**Hand-over: visit to a builder of small assembly machines**

They need a single-acting, short-stroke pneumatic cylinder to clamp, eject and stop small parts. The cylinders stand side by side in a row, and a stopped machine holds up a whole line. We expect 20,000 a year.

**What it must do**
- Stroke 5 mm. Air pushes the rod out; with the air let off, a bare rod goes back by itself at any mounting angle.
- 41 N at 6 bar at the end of the stroke, after any return force and before seal friction. At 8 bar it may press on a standing part with 70 N at most, or it marks the part.
- It must complete its stroke with a bare rod from 1.5 bar.
- Push up to 2 kg of tooling along the axis, upward too, at 200 mm/s. The tooling has its own guide and return but no end stops, so the cylinder stops it both ways.
- 10 million strokes without attention, at -20 to 80 °C, in light dust and oil mist.

**Room**
- 24 mm wide, 25 mm high without the air fitting, and 42 mm long with the rod in. 45 g at most, as some ride on moving arms.

**What it meets**
- Two M3 socket screws, 14 mm apart, reached only from the rod end. The rod's line is 7 mm above them and 10.5 mm above a locating ledge.
- M5 air fitting with 4 mm of thread, on top; 4 mm tube.
- Tooling with an M3 female thread, for a 6 mm stud.
- Their stock cylinder switches, one for each end of travel. These slide into a round-bottomed slot 3.8 mm wide with a 3.1 mm mouth.

Our shop makes small precision metal parts. Two people build these at a bench with hand presses, about 80 a day. Any mould must open straight, without slides.

## Design

## What the numbers ask for

- **Thrust:** 41 N must remain at 6 bar after the return force, yet no more than 70 N at 8 bar.
- **Blow:** 2 kg at 200 mm/s carries ½ × 2 × 0.2² = 0.04 J into each end stop.
- **Low pressure:** at 1.5 bar the air must still beat the return force and the seals.
- **Return:** whatever brings the rod back must beat seal drag when it is weakest, with the rod nearly in.

## Bore, outline and stops

| Choice | Option | Result |
|---|---|---|
| Bore | 8 mm | 50.3 mm² × 0.6 MPa = 30 N; too weak |
| | **10 mm** | 78.5 mm² gives 47 N at 6 bar, 63 N at 8 bar |
| | 12 mm | 90 N at 8 bar; marks the parts |
| Outline | Round, 24 mm | The screw heads reach √(7² + 7²) + 2.75 = 12.6 mm from the axis; the bar ends at 12 |
| | **Near-square, 21 × 22 mm** | Holds both screws and two switch slots |
| End stops | Bare metal | If it gives 0.02 mm, the peak is 2 × 0.04 J / 0.02 mm = 4,000 N; far too much for an M3 thread |
| | Air cushions | The air in front starts unpressurised and must reach 57 N / 66 mm² = 0.86 MPa just to balance the thrust at 8 bar; too late in 5 mm |
| | **Elastic rings** | 2 mm at each end |

The body is 27 mm long. With the rod in, 9.5 mm stands out, so the whole is 36.5 mm.

## Where the out-stroke lands

Every clamping stroke can end on the front stop under full thrust. I could bore from the front and let a cover take that load behind a lugged circlip. The lugs of an 11 mm circlip reach to 11.4/2 − 3.3 = 2.4 mm from the axis, and the rod's surface is at 1.98 mm. No collar for a wiper fits between them.

So the piston goes in from the rear. The front cushion, 9.9 × 8.2 × 2 mm, lies on a shoulder of the body itself, 8 mm behind the face. Along the axis, the front cover carries only the spring's 6 N. Its press fit holds it, and a lugless snap ring secures it.

I estimate that the cushion gives 0.4 mm and peaks at 365 N with 2 kg, 200 mm/s and 8 bar. In the load path that means:
- rod thread's undercut, 2.2 mm across, without the air's 57 N: 308 / 3.8 mm² = 81 MPa;
- piston flange, 1 mm thick, bending over a 0.9 mm arm at the 7 mm seal seat: about 90 MPa.

Stainless 303 and 6061-T6 both carry a single blow of this size. With the sharp corner at the flange, 10 million blows have to be tested, once it has a radius; the model has none yet.

Inward, a second cushion on the piston's tail lands in a dish in the rear cover. A DIN 472 circlip passes that load to the body. Even 400 N on the 6.4 mm² of groove wall is about 62 MPa.

## The spring against the air

The spring surrounds the rod, centred by the bush's tail and the piston's nose. It has 0.55 mm wire, 7 mm outside diameter and 5 active coils, and is 16.2 mm long when free.

- Rate: 70,000 × 0.55⁴ / (8 × 6.45³ × 5) = 0.6 N/mm.
- Rod in, 11.2 mm long: 3 N. Rod out, 6.2 mm: 6 N.
- Stress with the rod out is 660 MPa. Wire of 0.5 mm at the same force would reach about 875 MPa, above the 710 MPa I allow.

| Case | Air | Left over |
|---|---|---|
| 6 bar, rod out | 47.1 N | 41.1 N |
| 8 bar, rod in | 62.8 N | 59.8 N |
| 1.5 bar, rod out | 11.8 N | 5.8 N, less about 1 N of drag |

Lifting 2 kg takes 19.6 N. The remaining 20 N or so must also overcome the tooling's own return. If that takes little, the load accelerates at 10 m/s² and reaches 200 mm/s in 2 mm. The host's 3/2 valve only switches, so we must ask the buyer for a throttle, working both ways, to hold it there.

## Guiding a 4 mm rod

An acetal bush 4 mm long guides the rod in front, with 0.05 mm of play where the cover grips it. An acetal ring 9.9 mm across guides the piston in the bore. With the rod out, the bush's front edge and the guide's rear edge are about 13 mm apart, so the tip can move about 0.1 mm each way. That is acceptable only because the tooling has its own guide.

## Getting air behind the lip

The wall above the bore is 6.5 mm. The M5 thread is tapped 5.7 mm deep, which leaves no room for a blind hole, so its 4.2 mm core runs into the bore. The seal's lip rests 1.1 mm ahead of that hole. A flute 0.2 mm deep keeps the guide off the hole's edge.

Notches in the rear cushion let air reach the whole piston at the start. The spring's room breathes through a 1.2 mm vent. The rod's thread in the piston is blind, so no air passes along it.

## Pieces and how they are made

| Piece | Material | Process | What that asks of the shape |
|---|---|---|---|
| Body | Aluminium 6063-T6 | Extruded, sawn, machined, anodised | Slots run the full length; bores open from both ends |
| Front and rear covers | Aluminium 6061-T6 | Turned, anodised | Round features only |
| Piston | Aluminium 6061-T6 | Turned | Socket and ring seats true in one chucking |
| Rod | Stainless 303 | Turned, ground, flats milled | Undercuts where the threads run out |
| Bush, piston guide | Acetal | Turned | Running faces cut, to hold the play |
| Wiper, two cushions | TPU | Injection moulded | Open straight, no slides |
| Snap ring | Spring steel | Stamped, hardened | Flat, even width |
| Return spring | Stainless 304 | Coiled | Closed ends |

At 20,000 a year the extrusion die saves milling two slots and the outline on every body.

Bought: nitrile Y-ring 7 × 10 × 2.1, O-ring 8.5 × 1, ring magnet 8 × 6 × 2 and circlip 11 × 1.

## Switches and hose

The cylinder has no wiring. The magnet works the customer's switches through the aluminium. Both slots are open at the ends, so each lead leaves along the axis. The port stands on a flat land, and the 4 mm tube leaves from its fitting.

## Bench order and exchange

1. Push the front cushion in from the rear until its bead snaps into its groove.
2. Screw the piston to the rod with thread locker. Add seal, guide, magnet and rear cushion over the tail.
3. Grease this group and push it in from the rear. The 10.5 mm rear seat clears the 10.3 mm free lip.
4. Fit the rear cover with its O-ring, then the circlip. No spring pushes back yet.
5. Stand the rod up and drop the spring over it.
6. Put wiper and bush into the front cover, press the cover home and fit the snap ring.

Whether two people build 80 a day this way has to be timed.

On the machine, the whole cylinder comes off with two screws, one hose, the two switches and the tooling's thread. Flats on the rod take a 3.5 mm spanner.

## Check against the brief

| Target | Verdict |
|---|---|
| 5 mm stroke | Met, 15 − 10 = 5 mm from piston face to front cushion |
| 41 N at 6 bar | Open: 41.1 N before friction, but only with a nominal spring; its drawing must cap it at 47.1 − 41 = 6.1 N, rod out |
| At most 70 N at 8 bar | Met, 59.8 N |
| Full stroke from 1.5 bar | To be tested cold; about 5 N spare |
| 2 kg at 200 mm/s, also upward | Weight lifted at 6 bar with about 20 N spare; speed against the tooling's return and cushion peaks to be tested |
| Bare rod returns | To be tested; 3 N against about 1 N of drag |
| 10 million strokes | To be tested |
| -20 to 80 °C, dust and mist | To be tested |
| 24 × 25 × 42 mm | Met, 21 × 22 × 36.5 mm |
| 45 g | Met, 27.5 g as drawn; specified at 37 g |
| Screws, ledge, port, M3 stud | Met: 14 mm apart, 7 mm below the rod's line; ledge 10.5 mm below it; 4.5 mm of full M5 thread; 6 mm stud |
| Stock switches | Slot met, 3.8 mm with a 3.1 mm mouth; switching to be tested, magnet 3 mm from the slot's floor |

Weak spots still open:
- The return has little in reserve if grease stiffens. A stronger spring would cost the 41 N, so grease and seal must be chosen for low drag at -20 °C.
- The spring works close to its stress limit; its maker must confirm the life.
- The vent is unfiltered, so mist and dust can reach the spring; it needs a filter.
- The brittle magnet and the acetal guide carry much of the inward blow. The guide meets the piston's shoulder on only about 4 mm², so 2 × 0.04 J / 0.4 mm = 200 N could press it with roughly 50 MPa. At 80 °C acetal yields below that: the shoulder must be widened, then tested.
- The walls outside the screw heads are only 0.6 mm thick; if they bulge in machining, the body must be made wider, for which the brief leaves 3 mm.

design.py (build123d, millimetres) builds the pieces and their assembly, and ends with product, the parts list, where each made piece names the folder of its shop programs. Its other words: bodies: what moves as one, the first standing still; joins: how the copies of a body hold; joints: a tree, each at 0 in the pose drawn; flexible: thin and springy; stops: copies that meet at the end of a range; springs: their two ends; order: each copy with the way it comes from, and how far; show: about six seconds of the product at work; stands: false if it is held, hung or bolted down; mounted: what a wall, door or bench holds; yearly: how many are made in a year; spec: the ratings, loads, sizes and flows of such a product; drives: what moves each axis; tools: tool points with their payload.

FILE: design.py
"""Single-acting short-stroke air cylinder: 10 mm bore, 5 mm stroke, spring return, magnetic piston."""

import math

from build123d import *


# Round pieces are built about their own z; a name that ends in _AT is a depth behind the body's front face.
BORE, STROKE = 10, 5

# Body: extruded section
WIDTH, HEIGHT, LENGTH = 21, 22, 27
AXIS_HEIGHT = 10.5
LAND_TOP = HEIGHT - AXIS_HEIGHT
CROWN_R, CROWN_TOP = 20.5, 11.9  # the arc over lips and land; its top is cut flat
CORNER_R, LIP_R, STEP_R = 0.3, 0.2, 0.15
SLOT_X, SLOT_Y, SLOT_LEAN = 5.7, 6.8, 20  # C-slots for slide-in cylinder switches
SLOT_D, SLOT_MOUTH = 3.8, 3.1
OUTER_STEP, INNER_STEP = (0.9, 1), (0.8, 1.1)  # where each wall begins and ends its step to the mouth

# Body: mounting holes for ISO 4762 M3 screws
MOUNT_PITCH, MOUNT_DROP = 14, 7
MOUNT_D, MOUNT_HEAD_D, MOUNT_HEAD_DEPTH = 3.4, 5.8, 3.4

# Body: M5 air port (ISO 16030, for fittings with 4 mm of thread) and vent
PORT_D, PORT_PITCH, PORT_AT = 5, 0.8, 21
PORT_THREAD = 4.5  # full thread
PORT_TAPPED = PORT_THREAD + 1.5 * PORT_PITCH  # with the tap's lead
PORT_CORE = PORT_D - PORT_PITCH  # it runs on into the bore
VENT_D, VENT_AT = 1.2, 6
CHANNEL_D, CHANNEL_DEPTH, CHANNEL_AT = 8, 0.2, 19.8  # a round-ended flute under the port keeps seal and guide off its edge

# Body: the stepped bore, from the front
MOUTH_D, MOUTH_BREAK = 9.3, 0.1
SNAP_AT = 1
SNAP_GROOVE_D, SNAP_GROOVE_W = 9.6, 0.7
PILOT_D = 8  # H7 seat of the front cover, and behind it the spring's room
BORE_AT = 8  # the H8 bore begins at this shoulder, which takes the thrust and the blow of the out-stroke
BEAD_GROOVE_D, BEAD_GROOVE_W = 10.5, 1.1  # the bore's run-out, which holds the front cushion
REAR_SEAT_D, REAR_SEAT_AT = 10.5, 23  # H8 seat of the rear cover, wider than the piston's lip
LEAD_IN, LEAD_ANGLE = 0.2, 30  # where the lip enters the bore; the O-ring has the same slope from the circlip's bore to its seat
CHAMFER = 0.3  # lead-in of the rod's threads, the bush's tail and the piston's head
BREAK = 0.15  # broken edges
FIT = 0.04  # off the diameter of a shaft that slides in its hole
PRESS = 0.02  # on the diameter of an acetal piece's press fit

# Snap ring: it secures the front cover, which is pressed in and bears only the spring's 6 N, not the thrust
SNAP_ID, SNAP_T = 7.7, 0.6
SNAP_GAP, SNAP_SLANT = 40, 42  # degrees: the gap at the inner edge, and each end against the radius
SNAP_SPRING = 0.1  # free, it is so much larger than its groove

# Front cover
COLLAR_D, COLLAR_ID, COLLAR_AT = 6.9, 5, 0.2
FLANGE_AT = SNAP_AT + SNAP_GROOVE_W
FLANGE_D, FLANGE_T = 9, 0.6
MOUTH_DEPTH = FLANGE_AT + FLANGE_T
PILOT_PRESS = 0.01  # 0.03 tight once cover and body are anodised
WIPER_STEP_AT = 1
POCKET_D, SPRING_AT = 6.9, 3.8  # the cover's back, with a pocket for the bush's flange

# Wiper: it has room to stretch, so that it drags little
WIPER_AT, WIPER_NOSE_D, WIPER_BEAD = 0.4, 4.85, 0.2
WIPER_FLANGE_D, WIPER_FLANGE_T, WIPER_HEEL_D, WIPER_LIP_D, WIPER_LIP_L = 5.4, 0.6, 4.2, 3.85, 0.3
BUSH_AT = WIPER_STEP_AT + WIPER_FLANGE_T
WIPER_L = BUSH_AT - WIPER_AT

# Rod bush: pressed in, it shuts the wiper in; the return spring stands on its flange, round its tail
BUSH_D, BUSH_L, BUSH_TAIL_D, BUSH_FLANGE_D, BUSH_FLANGE_T = 5.5, 4, 5.4, 6.8, 0.5
BUSH_ID = 4.06  # H7; its own press fit and the front cover's together close it to the rod's nominal size
POCKET_AT = SPRING_AT - BUSH_FLANGE_T

# Front cushion: 2 kg at 200 mm/s and 8 bar squash it by 0.4, a fifth of its length; the thrust alone by 0.1
CUSHION_D, CUSHION_ID, CUSHION_L, CUSHION_BREAK = 9.9, 8.2, 2, 0.1
BEAD_D, BEAD_L = 10.4, 1
NOTCHES, NOTCH_W, NOTCH_DEPTH = 4, 1, 0.3  # in both cushions: they let the air across the stop face

# Piston seal: a pneumatic Y-ring for the groove of JIS B 2406 P7; its lips are drawn free. Greased, it and the wiper drag under 1 N
SEAL_ID, SEAL_L, SEAL_GROOVE_W = 7, 2.1, 2.5
SEAL_HEEL_L, SEAL_HEEL_PLAY, SEAL_EDGE_L, SEAL_PRESS, SEAL_LIP_T, SEAL_ROOT_W = 0.9, 0.2, 1.8, 0.3, 0.4, 0.2

# Piston guide: its play leaves room for the acetal to grow at 80 C
GUIDE_PLAY, GUIDE_ID, GUIDE_L = 0.1, 6, 1.5

# Ring magnet
MAGNET_D, MAGNET_ID, MAGNET_T, MAGNET_PLAY = 8, 6, 2, 0.2

# Rear cushion: it snaps over the piston's head and presses magnet and guide home
BUMPER_D, BUMPER_L, BUMPER_RECESS_D, BUMPER_LIP_T, BUMPER_SQUEEZE = 7, 2, 5.2, 1, 0.1

# Piston: its thread is blind, so that no air can pass through it
PISTON_D, PISTON_FLANGE_T, NOSE_D, NOSE_L = 9.5, 1, 5.5, 1  # the nose centres the spring
SOCKET_DEPTH, SOCKET_TAPPED, SOCKET_DRILLED = 1.2, 6.5, 7.3  # from the nose; the H7 socket centres it on the rod's shank
NECK_D, HEAD_D, HEAD_T = 4, 4.8, 0.5
GUIDE_SEAT_D, HUB_D = GUIDE_ID + PRESS, MAGNET_ID - MAGNET_PLAY
PISTON_AT = BORE_AT + CUSHION_L + STROKE
SEAL_AT = PISTON_AT + PISTON_FLANGE_T
GUIDE_AT = SEAL_AT + SEAL_GROOVE_W
MAGNET_AT = GUIDE_AT + GUIDE_L
BUMPER_AT = MAGNET_AT + MAGNET_T
HUB_AT, NECK_AT = MAGNET_AT - BREAK, BUMPER_AT - BUMPER_SQUEEZE  # both steps stand back, so that the magnet is what is clamped
HEAD_AT = NECK_AT + BUMPER_LIP_T
REAR_STOP_AT = BUMPER_AT + BUMPER_L

# Rod
ROD_D, ROD_OUT, ROD_CHAMFER = 4, 3.5, 0.2  # ground to Ra 0.4; its shoulder stands ROD_OUT before the face
FLATS, FLATS_L = 3.4, 2.3  # for a 3.5 spanner
STUD_D, STUD_PITCH, STUD_L = 3, 0.5, 6
SPIGOT_L = 4.5  # the same thread, into the piston
RELIEF_D, RELIEF_W = 2.2, 1.25  # DIN 76 undercut: the threading tool runs out in it, and both threads screw home to their shoulders
STUD_CORE = STUD_D - STUD_PITCH
SHOULDER_AT = PISTON_AT - NOSE_L + SOCKET_DEPTH
ROD_L = ROD_OUT + SHOULDER_AT
TIP_OUT = ROD_OUT + STUD_L

# Return spring: 0.6 N/mm; 3 N and 330 MPa with the rod in, 6 N and 660 MPa with it out, 1.5 short of solid
SPRING_D, SPRING_WIRE, SPRING_COILS, SPRING_FREE = 7, 0.55, 5, 16.2
SPRING_FITTED = PISTON_AT - SPRING_AT

# Rear cover and its circlip, DIN 472 11 x 1
CLIP_BORE, CLIP_T, CLIP_GROOVE_D, CLIP_GROOVE_W, CLIP_EDGE = 11, 1, 11.4, 1.1, 0.6
CLIP_LUG, CLIP_B, CLIP_HOLE, CLIP_GAP = 3.3, 1.5, 1.2, 3
CLIP_AT = LENGTH - CLIP_EDGE - CLIP_T
CLIP_GROOVE_AT = LENGTH - CLIP_EDGE - CLIP_GROOVE_W
REAR_COVER_L = CLIP_AT - REAR_SEAT_AT
DISH_D, DISH_DEPTH = 7.7, REAR_STOP_AT - REAR_SEAT_AT  # the rear cushion lands on its floor
CORD, COVER_RING_ID = 1, 8.5
RING_GROOVE_D, RING_GROOVE_W, RING_AT = 8.9, 1.3, 24.15  # 20% squeeze, 75% full

UP = (Align.CENTER, Align.CENTER, Align.MIN)
DOWN = (Align.CENTER, Align.CENTER, Align.MAX)
CHANNEL_UP = (BORE - CHANNEL_D) / 2 + CHANNEL_DEPTH
LEAD_L, SEAT_LEAD_L = (rise / math.tan(math.radians(LEAD_ANGLE)) for rise in (LEAD_IN, (CLIP_BORE - REAR_SEAT_D) / 2))


def circle_at(part, z, d):
    """The round edge of that diameter at that height."""
    return part.edges().filter_by(GeomType.CIRCLE).filter_by(lambda e: abs(e.arc_center.Z - z) < 1e-4 and abs(2 * e.radius - d) < 1e-4)


def body_section():
    """The extruded outline, about the bore's axis."""
    with BuildSketch() as slot:
        with BuildLine():
            Polyline(
                (SLOT_D / 2, 0), (SLOT_D / 2, OUTER_STEP[0]), (SLOT_MOUTH / 2, OUTER_STEP[1]), (SLOT_MOUTH / 2, SLOT_Y),
                (-SLOT_MOUTH / 2, SLOT_Y), (-SLOT_MOUTH / 2, INNER_STEP[1]), (-SLOT_D / 2, INNER_STEP[0]), (-SLOT_D / 2, 0))
            CenterArc((0, 0), SLOT_D / 2, 180, 180)
        make_face()
        fillet(slot.vertices().filter_by_position(Axis.Y, STEP_R, SLOT_Y / 2), STEP_R)
    with BuildSketch() as slots:
        with Locations(Location((SLOT_X, SLOT_Y), -SLOT_LEAN)):
            add(slot.sketch)
        mirror(about=Plane.YZ)
    with BuildSketch() as section:
        with Locations((0, -AXIS_HEIGHT)):
            Rectangle(WIDTH, HEIGHT, align=(Align.CENTER, Align.MIN))
        with Locations((0, CROWN_TOP - CROWN_R)):
            Circle(CROWN_R, mode=Mode.INTERSECT)
        fillet(section.vertices(), CORNER_R)
        add(slots.sketch, mode=Mode.SUBTRACT)
        on_crown = section.vertices().filter_by(lambda v: abs(math.hypot(v.X, v.Y - CROWN_TOP + CROWN_R) - CROWN_R) < 1e-4)
        fillet(on_crown.sort_by(Axis.Y)[2:6], LIP_R)
    return section.sketch


def make_body():
    """Front face at z = 0, the land toward +y."""
    section = body_section()
    with BuildPart() as body:
        extrude(section, amount=LENGTH, dir=(0, 0, -1))
        with BuildSketch(Plane.XZ):
            with BuildLine():
                Polyline(
                    (0, 0), (MOUTH_D / 2 + MOUTH_BREAK, 0), (MOUTH_D / 2, -MOUTH_BREAK), (MOUTH_D / 2, -MOUTH_DEPTH),
                    (PILOT_D / 2, -MOUTH_DEPTH), (PILOT_D / 2, -BORE_AT),
                    (BORE / 2, -BORE_AT), (BORE / 2, LEAD_L - REAR_SEAT_AT), (BORE / 2 + LEAD_IN, -REAR_SEAT_AT),
                    (REAR_SEAT_D / 2, -REAR_SEAT_AT), (REAR_SEAT_D / 2, SEAT_LEAD_L - CLIP_GROOVE_AT),
                    (CLIP_BORE / 2, -CLIP_GROOVE_AT), (CLIP_BORE / 2, BREAK - LENGTH), (CLIP_BORE / 2 + BREAK, -LENGTH),
                    (0, -LENGTH), close=True)
            make_face()
        revolve(axis=Axis.Z, mode=Mode.SUBTRACT)
        chamfer(circle_at(body, -MOUTH_DEPTH, PILOT_D), BREAK)
        for d, width, at in ((SNAP_GROOVE_D, SNAP_GROOVE_W, SNAP_AT), (BEAD_GROOVE_D, BEAD_GROOVE_W, BORE_AT), (CLIP_GROOVE_D, CLIP_GROOVE_W, CLIP_GROOVE_AT)):
            with Locations((0, 0, -at)):
                Cylinder(d / 2, width, align=DOWN, mode=Mode.SUBTRACT)
        with BuildSketch(Plane.XZ.offset(-CHANNEL_UP)):
            with Locations((0, -CHANNEL_AT)):
                Circle(CHANNEL_D / 2)
                Rectangle(CHANNEL_D, LENGTH - CHANNEL_AT, align=(Align.CENTER, Align.MAX))
            split(bisect_by=Plane.YZ)
        revolve(axis=Axis((0, CHANNEL_UP, 0), (0, 0, 1)), mode=Mode.SUBTRACT)
        with Locations((0, -MOUNT_DROP)), GridLocations(MOUNT_PITCH, 0, 2, 1):
            CounterBoreHole(MOUNT_D / 2, MOUNT_HEAD_D / 2, MOUNT_HEAD_DEPTH)
        with Locations(Plane((0, LAND_TOP, -PORT_AT), z_dir=(0, 1, 0))):
            Cylinder(PORT_D / 2, PORT_TAPPED, align=DOWN, mode=Mode.SUBTRACT)
            Cylinder(PORT_CORE / 2, LAND_TOP, align=DOWN, mode=Mode.SUBTRACT)
        with Locations(Plane((0, LAND_TOP, -VENT_AT), z_dir=(0, 1, 0))):
            Cylinder(VENT_D / 2, LAND_TOP, align=DOWN, mode=Mode.SUBTRACT)
    return body.part


def snap_gap(spring=0):
    """Corners of the snap ring's gap, with the ring sprung open by so much; both ends slant the same way, so that a blade can lift one out."""
    middle = (SNAP_ID + SNAP_GROOVE_D) / 2
    gap, ends = 360 - (360 - SNAP_GAP) * middle / (middle + spring), []
    for angle in (90 - gap / 2, 90 + gap / 2):
        inner, way = Vector((SNAP_ID + spring) / 2, 0).rotate(Axis.Z, angle), Vector(1, 0).rotate(Axis.Z, angle + SNAP_SLANT)
        ends.append([inner - way, inner + way * (SNAP_GROOVE_D - SNAP_ID)])
    above = Vector(0, SNAP_GROOVE_D / 2 + SNAP_T + spring).rotate(Axis.Z, gap / 2)
    return [(p.X, p.Y) for p in (*ends[0], above, *ends[1][::-1])]


def make_snap_ring():
    """As it sits in its groove."""
    with BuildPart() as ring:
        with BuildSketch():
            Circle(SNAP_GROOVE_D / 2)
            Circle(SNAP_ID / 2, mode=Mode.SUBTRACT)
            Polygon(*snap_gap(), align=None, mode=Mode.SUBTRACT)
        extrude(amount=SNAP_T)
    return ring.part


def make_front_cover():
    """Its back at z = 0, the collar up."""
    top, shoulder, step = SPRING_AT - COLLAR_AT, SPRING_AT - FLANGE_AT, SPRING_AT - WIPER_STEP_AT
    with BuildPart() as cover:
        Cylinder((PILOT_D + PILOT_PRESS) / 2, shoulder, align=UP)
        with Locations((0, 0, shoulder)):
            Cylinder(FLANGE_D / 2, FLANGE_T, align=DOWN)
            Cylinder(COLLAR_D / 2, top - shoulder, align=UP)
        for d, depth in ((COLLAR_ID, top), (BUSH_D, step), (POCKET_D, BUSH_FLANGE_T)):
            Cylinder(d / 2, depth, align=UP, mode=Mode.SUBTRACT)
        chamfer(circle_at(cover, 0, PILOT_D + PILOT_PRESS) + circle_at(cover, BUSH_FLANGE_T, BUSH_D), BREAK)
        fillet(circle_at(cover, top, COLLAR_D), BREAK)
    return cover.part


def make_wiper():
    """The heel at z = 0; the lip is drawn free, smaller than the rod."""
    with BuildPart() as wiper:
        with BuildSketch(Plane.XZ) as section:
            with BuildLine():
                Polyline(
                    (WIPER_HEEL_D / 2, 0), (WIPER_FLANGE_D / 2, 0), (WIPER_FLANGE_D / 2, WIPER_FLANGE_T), (WIPER_NOSE_D / 2, WIPER_FLANGE_T),
                    (WIPER_NOSE_D / 2, WIPER_L), (WIPER_LIP_D / 2, WIPER_L), (WIPER_LIP_D / 2, WIPER_L - WIPER_LIP_L), close=True)
            make_face()
            fillet(section.vertices().group_by(Axis.Y)[-1], WIPER_BEAD)
        revolve(axis=Axis.Z)
    return wiper.part


def make_rod_bush():
    """The nose at z = 0, the tail up."""
    with BuildPart() as bush:
        Cylinder(BUSH_TAIL_D / 2, BUSH_L, align=UP)
        Cylinder((BUSH_D + PRESS) / 2, POCKET_AT - BUSH_AT, align=UP)
        with Locations((0, 0, POCKET_AT - BUSH_AT)):
            Cylinder(BUSH_FLANGE_D / 2, BUSH_FLANGE_T, align=UP)
        Hole(BUSH_ID / 2)
        chamfer(circle_at(bush, 0, BUSH_D + PRESS) + circle_at(bush, BUSH_L, BUSH_ID), BREAK)
        chamfer(circle_at(bush, BUSH_L, BUSH_TAIL_D), CHAMFER)
    return bush.part


def make_rod():
    """The piston's shoulder at z = 0, the stud up."""
    with BuildPart() as rod:
        Cylinder((ROD_D - FIT) / 2, ROD_L, align=UP)
        for shoulder, length in ((Plane.XY.offset(ROD_L), STUD_L), (-Plane.XY, SPIGOT_L)):
            with Locations(shoulder):
                Cylinder(RELIEF_D / 2, RELIEF_W, align=UP)
            with Locations(shoulder.offset(RELIEF_W)):
                Cylinder(STUD_D / 2, length - RELIEF_W, align=UP)
        chamfer(circle_at(rod, ROD_L + STUD_L, STUD_D) + circle_at(rod, -SPIGOT_L, STUD_D), CHAMFER)
        chamfer(circle_at(rod, ROD_L, ROD_D - FIT), ROD_CHAMFER)
        with BuildSketch(Plane.XY.offset(ROD_L)):
            with GridLocations(0, FLATS + ROD_D, 1, 2):
                Rectangle(ROD_D, ROD_D)
        extrude(amount=-FLATS_L, mode=Mode.SUBTRACT)
    return rod.part


def make_piston():
    """The stop face at z = 0, the tail up; seal, guide, magnet and cushion go on over the tail, so no lip is stretched over a flange."""
    with BuildPart() as piston:
        Cylinder(NOSE_D / 2, NOSE_L, align=DOWN)
        for d, to in ((PISTON_D, SEAL_AT), (SEAL_ID, GUIDE_AT), (GUIDE_SEAT_D, HUB_AT), (HUB_D, NECK_AT), (NECK_D, HEAD_AT)):
            Cylinder(d / 2, to - PISTON_AT, align=UP)
        with Locations((0, 0, HEAD_AT - PISTON_AT)):
            Cylinder(HEAD_D / 2, HEAD_T, align=UP)
        with Locations(-Plane.XY.offset(-NOSE_L)):
            for d, depth in ((ROD_D, SOCKET_DEPTH), (STUD_D, SOCKET_TAPPED), (STUD_CORE, SOCKET_DRILLED)):
                Cylinder(d / 2, depth, align=DOWN, mode=Mode.SUBTRACT)
        chamfer(circle_at(piston, -NOSE_L, NOSE_D) + circle_at(piston, -NOSE_L, ROD_D) + circle_at(piston, GUIDE_AT - PISTON_AT, SEAL_ID), BREAK)
        chamfer(circle_at(piston, HEAD_AT + HEAD_T - PISTON_AT, HEAD_D), CHAMFER)
    return piston.part


def make_piston_seal():
    """The heel at z = 0; the lips open toward the port."""
    middle, half = (BORE + SEAL_ID) / 4, (BORE - SEAL_ID) / 4
    heel, lip = half - SEAL_HEEL_PLAY / 2, half + SEAL_PRESS / 2
    flank = [(heel, 0), (heel, SEAL_HEEL_L), (lip, SEAL_EDGE_L), (heel, SEAL_L), (lip - SEAL_LIP_T, SEAL_L), (SEAL_ROOT_W / 2, SEAL_HEEL_L)]
    with BuildPart() as seal:
        with BuildSketch(Plane.XZ):
            with BuildLine():
                Polyline(*[(middle + r, z) for r, z in flank], *[(middle - r, z) for r, z in flank[::-1]], close=True)
            make_face()
        revolve(axis=Axis.Z)
    return seal.part


def make_piston_guide():
    """The hard ring that runs in the bore; its face at z = 0 closes the seal's groove."""
    with BuildPart() as guide:
        Cylinder((BORE - GUIDE_PLAY) / 2, GUIDE_L, align=UP)
        Hole(GUIDE_ID / 2)
        chamfer(circle_at(guide, 0, GUIDE_ID) + circle_at(guide, 0, BORE - GUIDE_PLAY) + circle_at(guide, GUIDE_L, BORE - GUIDE_PLAY), BREAK)
    return guide.part


def make_front_cushion():
    """The face on the body's shoulder at z = 0."""
    with BuildPart() as cushion:
        Cylinder(CUSHION_D / 2, CUSHION_L, align=UP)
        Cylinder(BEAD_D / 2, BEAD_L, align=UP)
        Hole(CUSHION_ID / 2)
        chamfer(circle_at(cushion, CUSHION_L, CUSHION_D), CUSHION_BREAK)
        with Locations((0, 0, CUSHION_L)), PolarLocations(CUSHION_D / 2, NOTCHES, start_angle=180 / NOTCHES):
            Box(CUSHION_D / 2, NOTCH_W, NOTCH_DEPTH, align=DOWN, mode=Mode.SUBTRACT)
    return cushion.part


def make_rear_cushion():
    """The face on the magnet at z = 0; its lip is drawn free, thicker than its groove."""
    with BuildPart() as cushion:
        Cylinder(BUMPER_D / 2, BUMPER_L, align=UP)
        with Locations((0, 0, BUMPER_L)):
            CounterBoreHole(NECK_D / 2, BUMPER_RECESS_D / 2, BUMPER_L - BUMPER_LIP_T)
        chamfer(circle_at(cushion, 0, NECK_D), BREAK)
        with Locations((0, 0, BUMPER_L)), PolarLocations(BUMPER_D / 2, NOTCHES, start_angle=180 / NOTCHES):
            Box(BUMPER_D / 2, NOTCH_W, NOTCH_DEPTH, align=DOWN, mode=Mode.SUBTRACT)
    return cushion.part


def make_ring_magnet():
    with BuildPart() as magnet:
        Cylinder(MAGNET_D / 2, MAGNET_T, align=UP)
        Hole(MAGNET_ID / 2)
        fillet(magnet.edges().filter_by(GeomType.CIRCLE), BREAK)
    return magnet.part


def make_cover_o_ring():
    with BuildPart() as ring:
        Torus((COVER_RING_ID + CORD) / 2, CORD / 2)
    return ring.part


def make_return_spring():
    with BuildPart() as spring:
        Cylinder(SPRING_D / 2, SPRING_FITTED, align=UP)
        Cylinder(SPRING_D / 2 - SPRING_WIRE, SPRING_FITTED, align=UP, mode=Mode.SUBTRACT)
    return spring.part


def make_rear_cover():
    """The face that bears on the circlip at z = 0, the dish up."""
    with BuildPart() as cover:
        Cylinder((REAR_SEAT_D - FIT) / 2, REAR_COVER_L, align=UP)
        with BuildSketch(Plane.XY.offset(CLIP_AT - RING_AT)):
            Circle(REAR_SEAT_D / 2)
            Circle(RING_GROOVE_D / 2, mode=Mode.SUBTRACT)
        extrude(amount=RING_GROOVE_W / 2, both=True, mode=Mode.SUBTRACT)
        with Locations((0, 0, REAR_COVER_L)):
            Hole(DISH_D / 2, DISH_DEPTH)
        chamfer(circle_at(cover, REAR_COVER_L, REAR_SEAT_D - FIT), BREAK)
    return cover.part


def make_circlip():
    outer = CLIP_GROOVE_D / 2
    reach, across = outer - CLIP_LUG + CLIP_HOLE, CLIP_GAP / 2 + CLIP_HOLE  # a plier hole from the axis, and from the gap's middle
    turn = math.asin(across / reach)
    with BuildPart() as clip:
        with BuildSketch() as flat:
            Circle(outer + CLIP_B)
            with Locations((0, -0.2 * CLIP_B)):
                Circle(outer - 0.8 * CLIP_B, mode=Mode.SUBTRACT)
            with Locations(Rot(0, 0, math.degrees(turn))), Locations((-CLIP_GAP / 4, -outer)):
                Rectangle(2 * CLIP_HOLE + CLIP_GAP / 2, 2 * CLIP_LUG)
            mirror(about=Plane.YZ)
            Circle(outer, mode=Mode.INTERSECT)
            Rectangle(CLIP_GAP, 2 * outer, align=(Align.CENTER, Align.MAX), mode=Mode.SUBTRACT)
            fillet(flat.vertices(), 0.2 * CLIP_B)
            with Locations(*[(side * across, -reach * math.cos(turn)) for side in (-1, 1)]):
                Circle(CLIP_HOLE / 2, mode=Mode.SUBTRACT)
        extrude(amount=CLIP_T)
    return clip.part


def on_axis(depth):
    return [0, depth, AXIS_HEIGHT]


def forward(depth):
    """On the bore's axis, with the piece's z toward the front."""
    return Location(tuple(on_axis(depth)), (90, 0, 0))


def rearward(depth):
    return Location(tuple(on_axis(depth)), (-90, 0, 0))


if __name__ == "__main__":
    assembly = Compound(children=[
        forward(0) * make_body(),  # Body-1
        forward(SNAP_AT + SNAP_T) * make_snap_ring(),  # Snap ring-1
        forward(SPRING_AT) * make_front_cover(),  # Front cover-1
        forward(BUSH_AT) * make_wiper(),  # Wiper-1
        rearward(BUSH_AT) * make_rod_bush(),  # Rod bush-1
        rearward(BORE_AT) * make_front_cushion(),  # Front cushion-1
        forward(PISTON_AT) * make_return_spring(),  # Return spring-1
        forward(SHOULDER_AT) * make_rod(),  # Rod-1
        rearward(PISTON_AT) * make_piston(),  # Piston-1
        rearward(SEAL_AT) * make_piston_seal(),  # Piston seal-1
        rearward(GUIDE_AT) * make_piston_guide(),  # Piston guide-1
        rearward(MAGNET_AT) * make_ring_magnet(),  # Ring magnet-1
        rearward(BUMPER_AT) * make_rear_cushion(),  # Rear cushion-1
        forward(CLIP_AT) * make_rear_cover(),  # Rear cover-1
        forward(RING_AT) * make_cover_o_ring(),  # Cover O-ring-1
        rearward(CLIP_AT) * make_circlip(),  # Circlip-1
    ])

FRONT, REAR = [0, -1, 0], [0, 1, 0]
RATED_BAR, MOST_BAR = 6, 8
RATED_N, PEAK_N = 41, 57  # thrust at those pressures, less the spring
GROSS_N = round(RATED_BAR / 10 * math.pi * BORE**2 / 4)
WORKING_N = round(0.7 * RATED_N)  # a moving load takes 70% of the rated thrust at most

product = {
    "name": "Short-stroke pneumatic cylinder, single-acting, 10 mm bore, 5 mm stroke",
    "yearly": 20000,
    "pieces": {
        "Body": {"folder": "body", "material": "aluminium 6063-T6", "finish": "aluminium"},
        "Snap ring": {"folder": "snap_ring", "material": "spring steel", "finish": "blackened steel", "flexible": True},
        "Front cover": {"folder": "front_cover", "material": "aluminium 6061-T6", "finish": "aluminium"},
        "Wiper": {"folder": "wiper", "material": "TPU", "finish": "black rubber"},  # 80 Shore A
        "Rod bush": {"folder": "rod_bush", "material": "acetal (POM)", "finish": "black plastic"},
        "Return spring": {"folder": "return_spring", "material": "stainless steel 304", "finish": "stainless steel"},  # hard-drawn 1.4310 spring wire
        "Rod": {"folder": "rod", "material": "stainless steel 303", "finish": "stainless steel"},
        "Piston": {"folder": "piston", "material": "aluminium 6061-T6", "finish": "aluminium"},
        "Piston guide": {"folder": "piston_guide", "material": "acetal (POM)", "finish": "black plastic"},
        "Piston seal": {"bought": "pneumatic piston lip seal 7 x 10 x 2.1, Y-ring, NBR 70 Shore A, 10 bar", "material": "rubber NBR", "finish": "black rubber", "grams": 0.08},
        "Front cushion": {"folder": "front_cushion", "material": "TPU", "finish": "black rubber"},  # 92 Shore A
        "Rear cushion": {"folder": "rear_cushion", "material": "TPU", "finish": "black rubber"},  # 92 Shore A
        "Ring magnet": {"bought": "ring magnet 8 x 6 x 2, magnetised along, neodymium N42H, 120 C", "material": "neodymium magnet", "finish": "nickel", "grams": 0.33},
        "Rear cover": {"folder": "rear_cover", "material": "aluminium 6061-T6", "finish": "aluminium"},
        "Cover O-ring": {"bought": "ORING 8.5x1", "material": "rubber NBR"},
        "Circlip": {"bought": "bore circlip DIN 472 11 x 1, groove 11.4 x 1.1", "material": "spring steel", "finish": "blackened spring steel", "grams": 0.33, "flexible": True},
    },
    "bodies": {
        "housing": ["Body-1"],
        "piston": ["Rod-1", "Piston-1", "Piston seal-1", "Piston guide-1", "Ring magnet-1", "Rear cushion-1"],
    },
    "joins": [
        ["Snap ring-1", "Body-1", "snap"],
        ["Circlip-1", "Body-1", "snap"],
        ["Front cover-1", "Body-1", "press"],
        ["Rod bush-1", "Front cover-1", "press"],
        ["Front cushion-1", "Body-1", "snap"],
        ["Piston guide-1", "Piston-1", "press"],
        ["Rear cushion-1", "Piston-1", "snap"],
        ["Piston-1", "Rod-1", "glue"],  # thread locker
    ],
    # Nothing guides the rod against turning: it idles all round.
    "joints": [{"name": "rod", "type": "turn-slide", "on": "housing", "moves": "piston", "at": on_axis(POCKET_AT), "axis": FRONT, "range": {"slide": [0, STROKE]}}],
    "stops": [
        {"joint": "rod.slide", "at": 0, "between": ["Rear cushion-1", "Rear cover-1"]},
        {"joint": "rod.slide", "at": STROKE, "between": ["Piston-1", "Front cushion-1"]},
    ],
    "springs": [{"copy": "Return spring-1", "from": ["housing", on_axis(SPRING_AT)], "to": ["piston", on_axis(PISTON_AT)]}],
    # Supply: air at 1.5 to 8 bar from the host's 3/2 valve, through the M5 port. The cylinder has no electrics of its own.
    # The rating holds outward only; the spring alone brings the rod back, with 3 N
    "drives": [{"joint": "rod.slide", "by": ["Body-1", "Piston seal-1"], "rated": RATED_N, "peak": PEAK_N, "speed": 200, "brake": False}],
    "tools": [{"on": "Rod-1", "at": on_axis(-TIP_OUT), "payload_kg": 2}],  # not carried but pushed along the axis, at half the rated thrust
    "stands": False,  # bolted to its machine by two M3 screws
    "mounted": ["Body-1"],
    "order": [
        {"put": ["Body-1"]},
        {"put": ["Front cushion-1"], "from": REAR, "travel": 22},
        {"group": "piston", "steps": [
            {"put": ["Rod-1"]},
            {"put": ["Piston-1"], "from": REAR, "travel": 8},
            {"put": ["Piston seal-1"], "from": REAR, "travel": 10},
            {"put": ["Piston guide-1"], "from": REAR, "travel": 8},
            {"put": ["Ring magnet-1"], "from": REAR, "travel": 6},
            {"put": ["Rear cushion-1"], "from": REAR, "travel": 4}]},
        # The piston goes in greased, heel first. With no spring in yet, the rear cover stays on its O-ring while the circlip is fitted.
        {"put": ["@piston"], "from": REAR, "travel": 40},
        {"group": "plug", "steps": [{"put": ["Rear cover-1"]}, {"put": ["Cover O-ring-1"], "from": FRONT, "travel": 6}]},
        {"put": ["@plug"], "from": REAR, "travel": 10},
        {"put": ["Circlip-1"], "from": REAR, "travel": 6},
        # With the rod upright, the spring drops along it onto the piston's nose. The front cover's press fit holds it until the ring is in.
        {"put": ["Return spring-1"], "from": FRONT, "travel": 28},
        {"group": "bearing", "steps": [
            {"put": ["Front cover-1"]},
            {"put": ["Wiper-1"], "from": REAR, "travel": 6},
            {"put": ["Rod bush-1"], "from": REAR, "travel": 6}]},
        {"put": ["@bearing"], "from": FRONT, "travel": 18},
        {"put": ["Snap ring-1"], "from": FRONT, "travel": 14},
    ],
    "show": [
        {"move": {"rod.slide": STROKE}, "seconds": 1},
        {"move": {"rod.slide": STROKE}, "seconds": 0.8},
        {"move": {"rod.slide": 0}, "seconds": 1},
        {"move": {"rod.slide": STROKE}, "seconds": 0.4},
        {"move": {"rod.slide": STROKE}, "seconds": 0.6},
        {"move": {"rod.slide": 0}, "seconds": 0.6},
        {"move": {"rod.slide": STROKE}, "seconds": 0.4},
        {"move": {"rod.slide": STROKE}, "seconds": 0.6},
        {"move": {"rod.slide": 0}, "seconds": 0.6},
    ],
    "spec": {
        "size": [WIDTH, LENGTH + TIP_OUT, HEIGHT],
        "grams": 37,
        "mates": [["Body-1", "M5"], ["Body-1", "holes 14"], ["Rod-1", "M3"]],
        "work": [{"drive": "rod.slide", "by": "fluid", "out": "rod.slide", "travel": STROKE, "newtons": WORKING_N, "rated": GROSS_N}],
        "loads": [{"in": "Body-1", "bar": MOST_BAR}, {"on": "Rod-1", "newtons": PEAK_N, "way": REAR, "at": on_axis(-TIP_OUT)}],
        "flows": [
            {"of": "air", "bar": RATED_BAR, "in": [0, PORT_AT, HEIGHT - 1], "out": [0, PORT_AT, AXIS_HEIGHT - (BORE + MAGNET_D) / 4], "bore": 0.7},  # into the room behind the piston
            {"of": "air", "bar": 0, "in": [0, PISTON_AT - STROKE / 2, AXIS_HEIGHT - (BORE + SPRING_D) / 4], "out": [0, VENT_AT, HEIGHT - 1], "bore": 0.7},  # the spring chamber breathes
        ],
    },
}
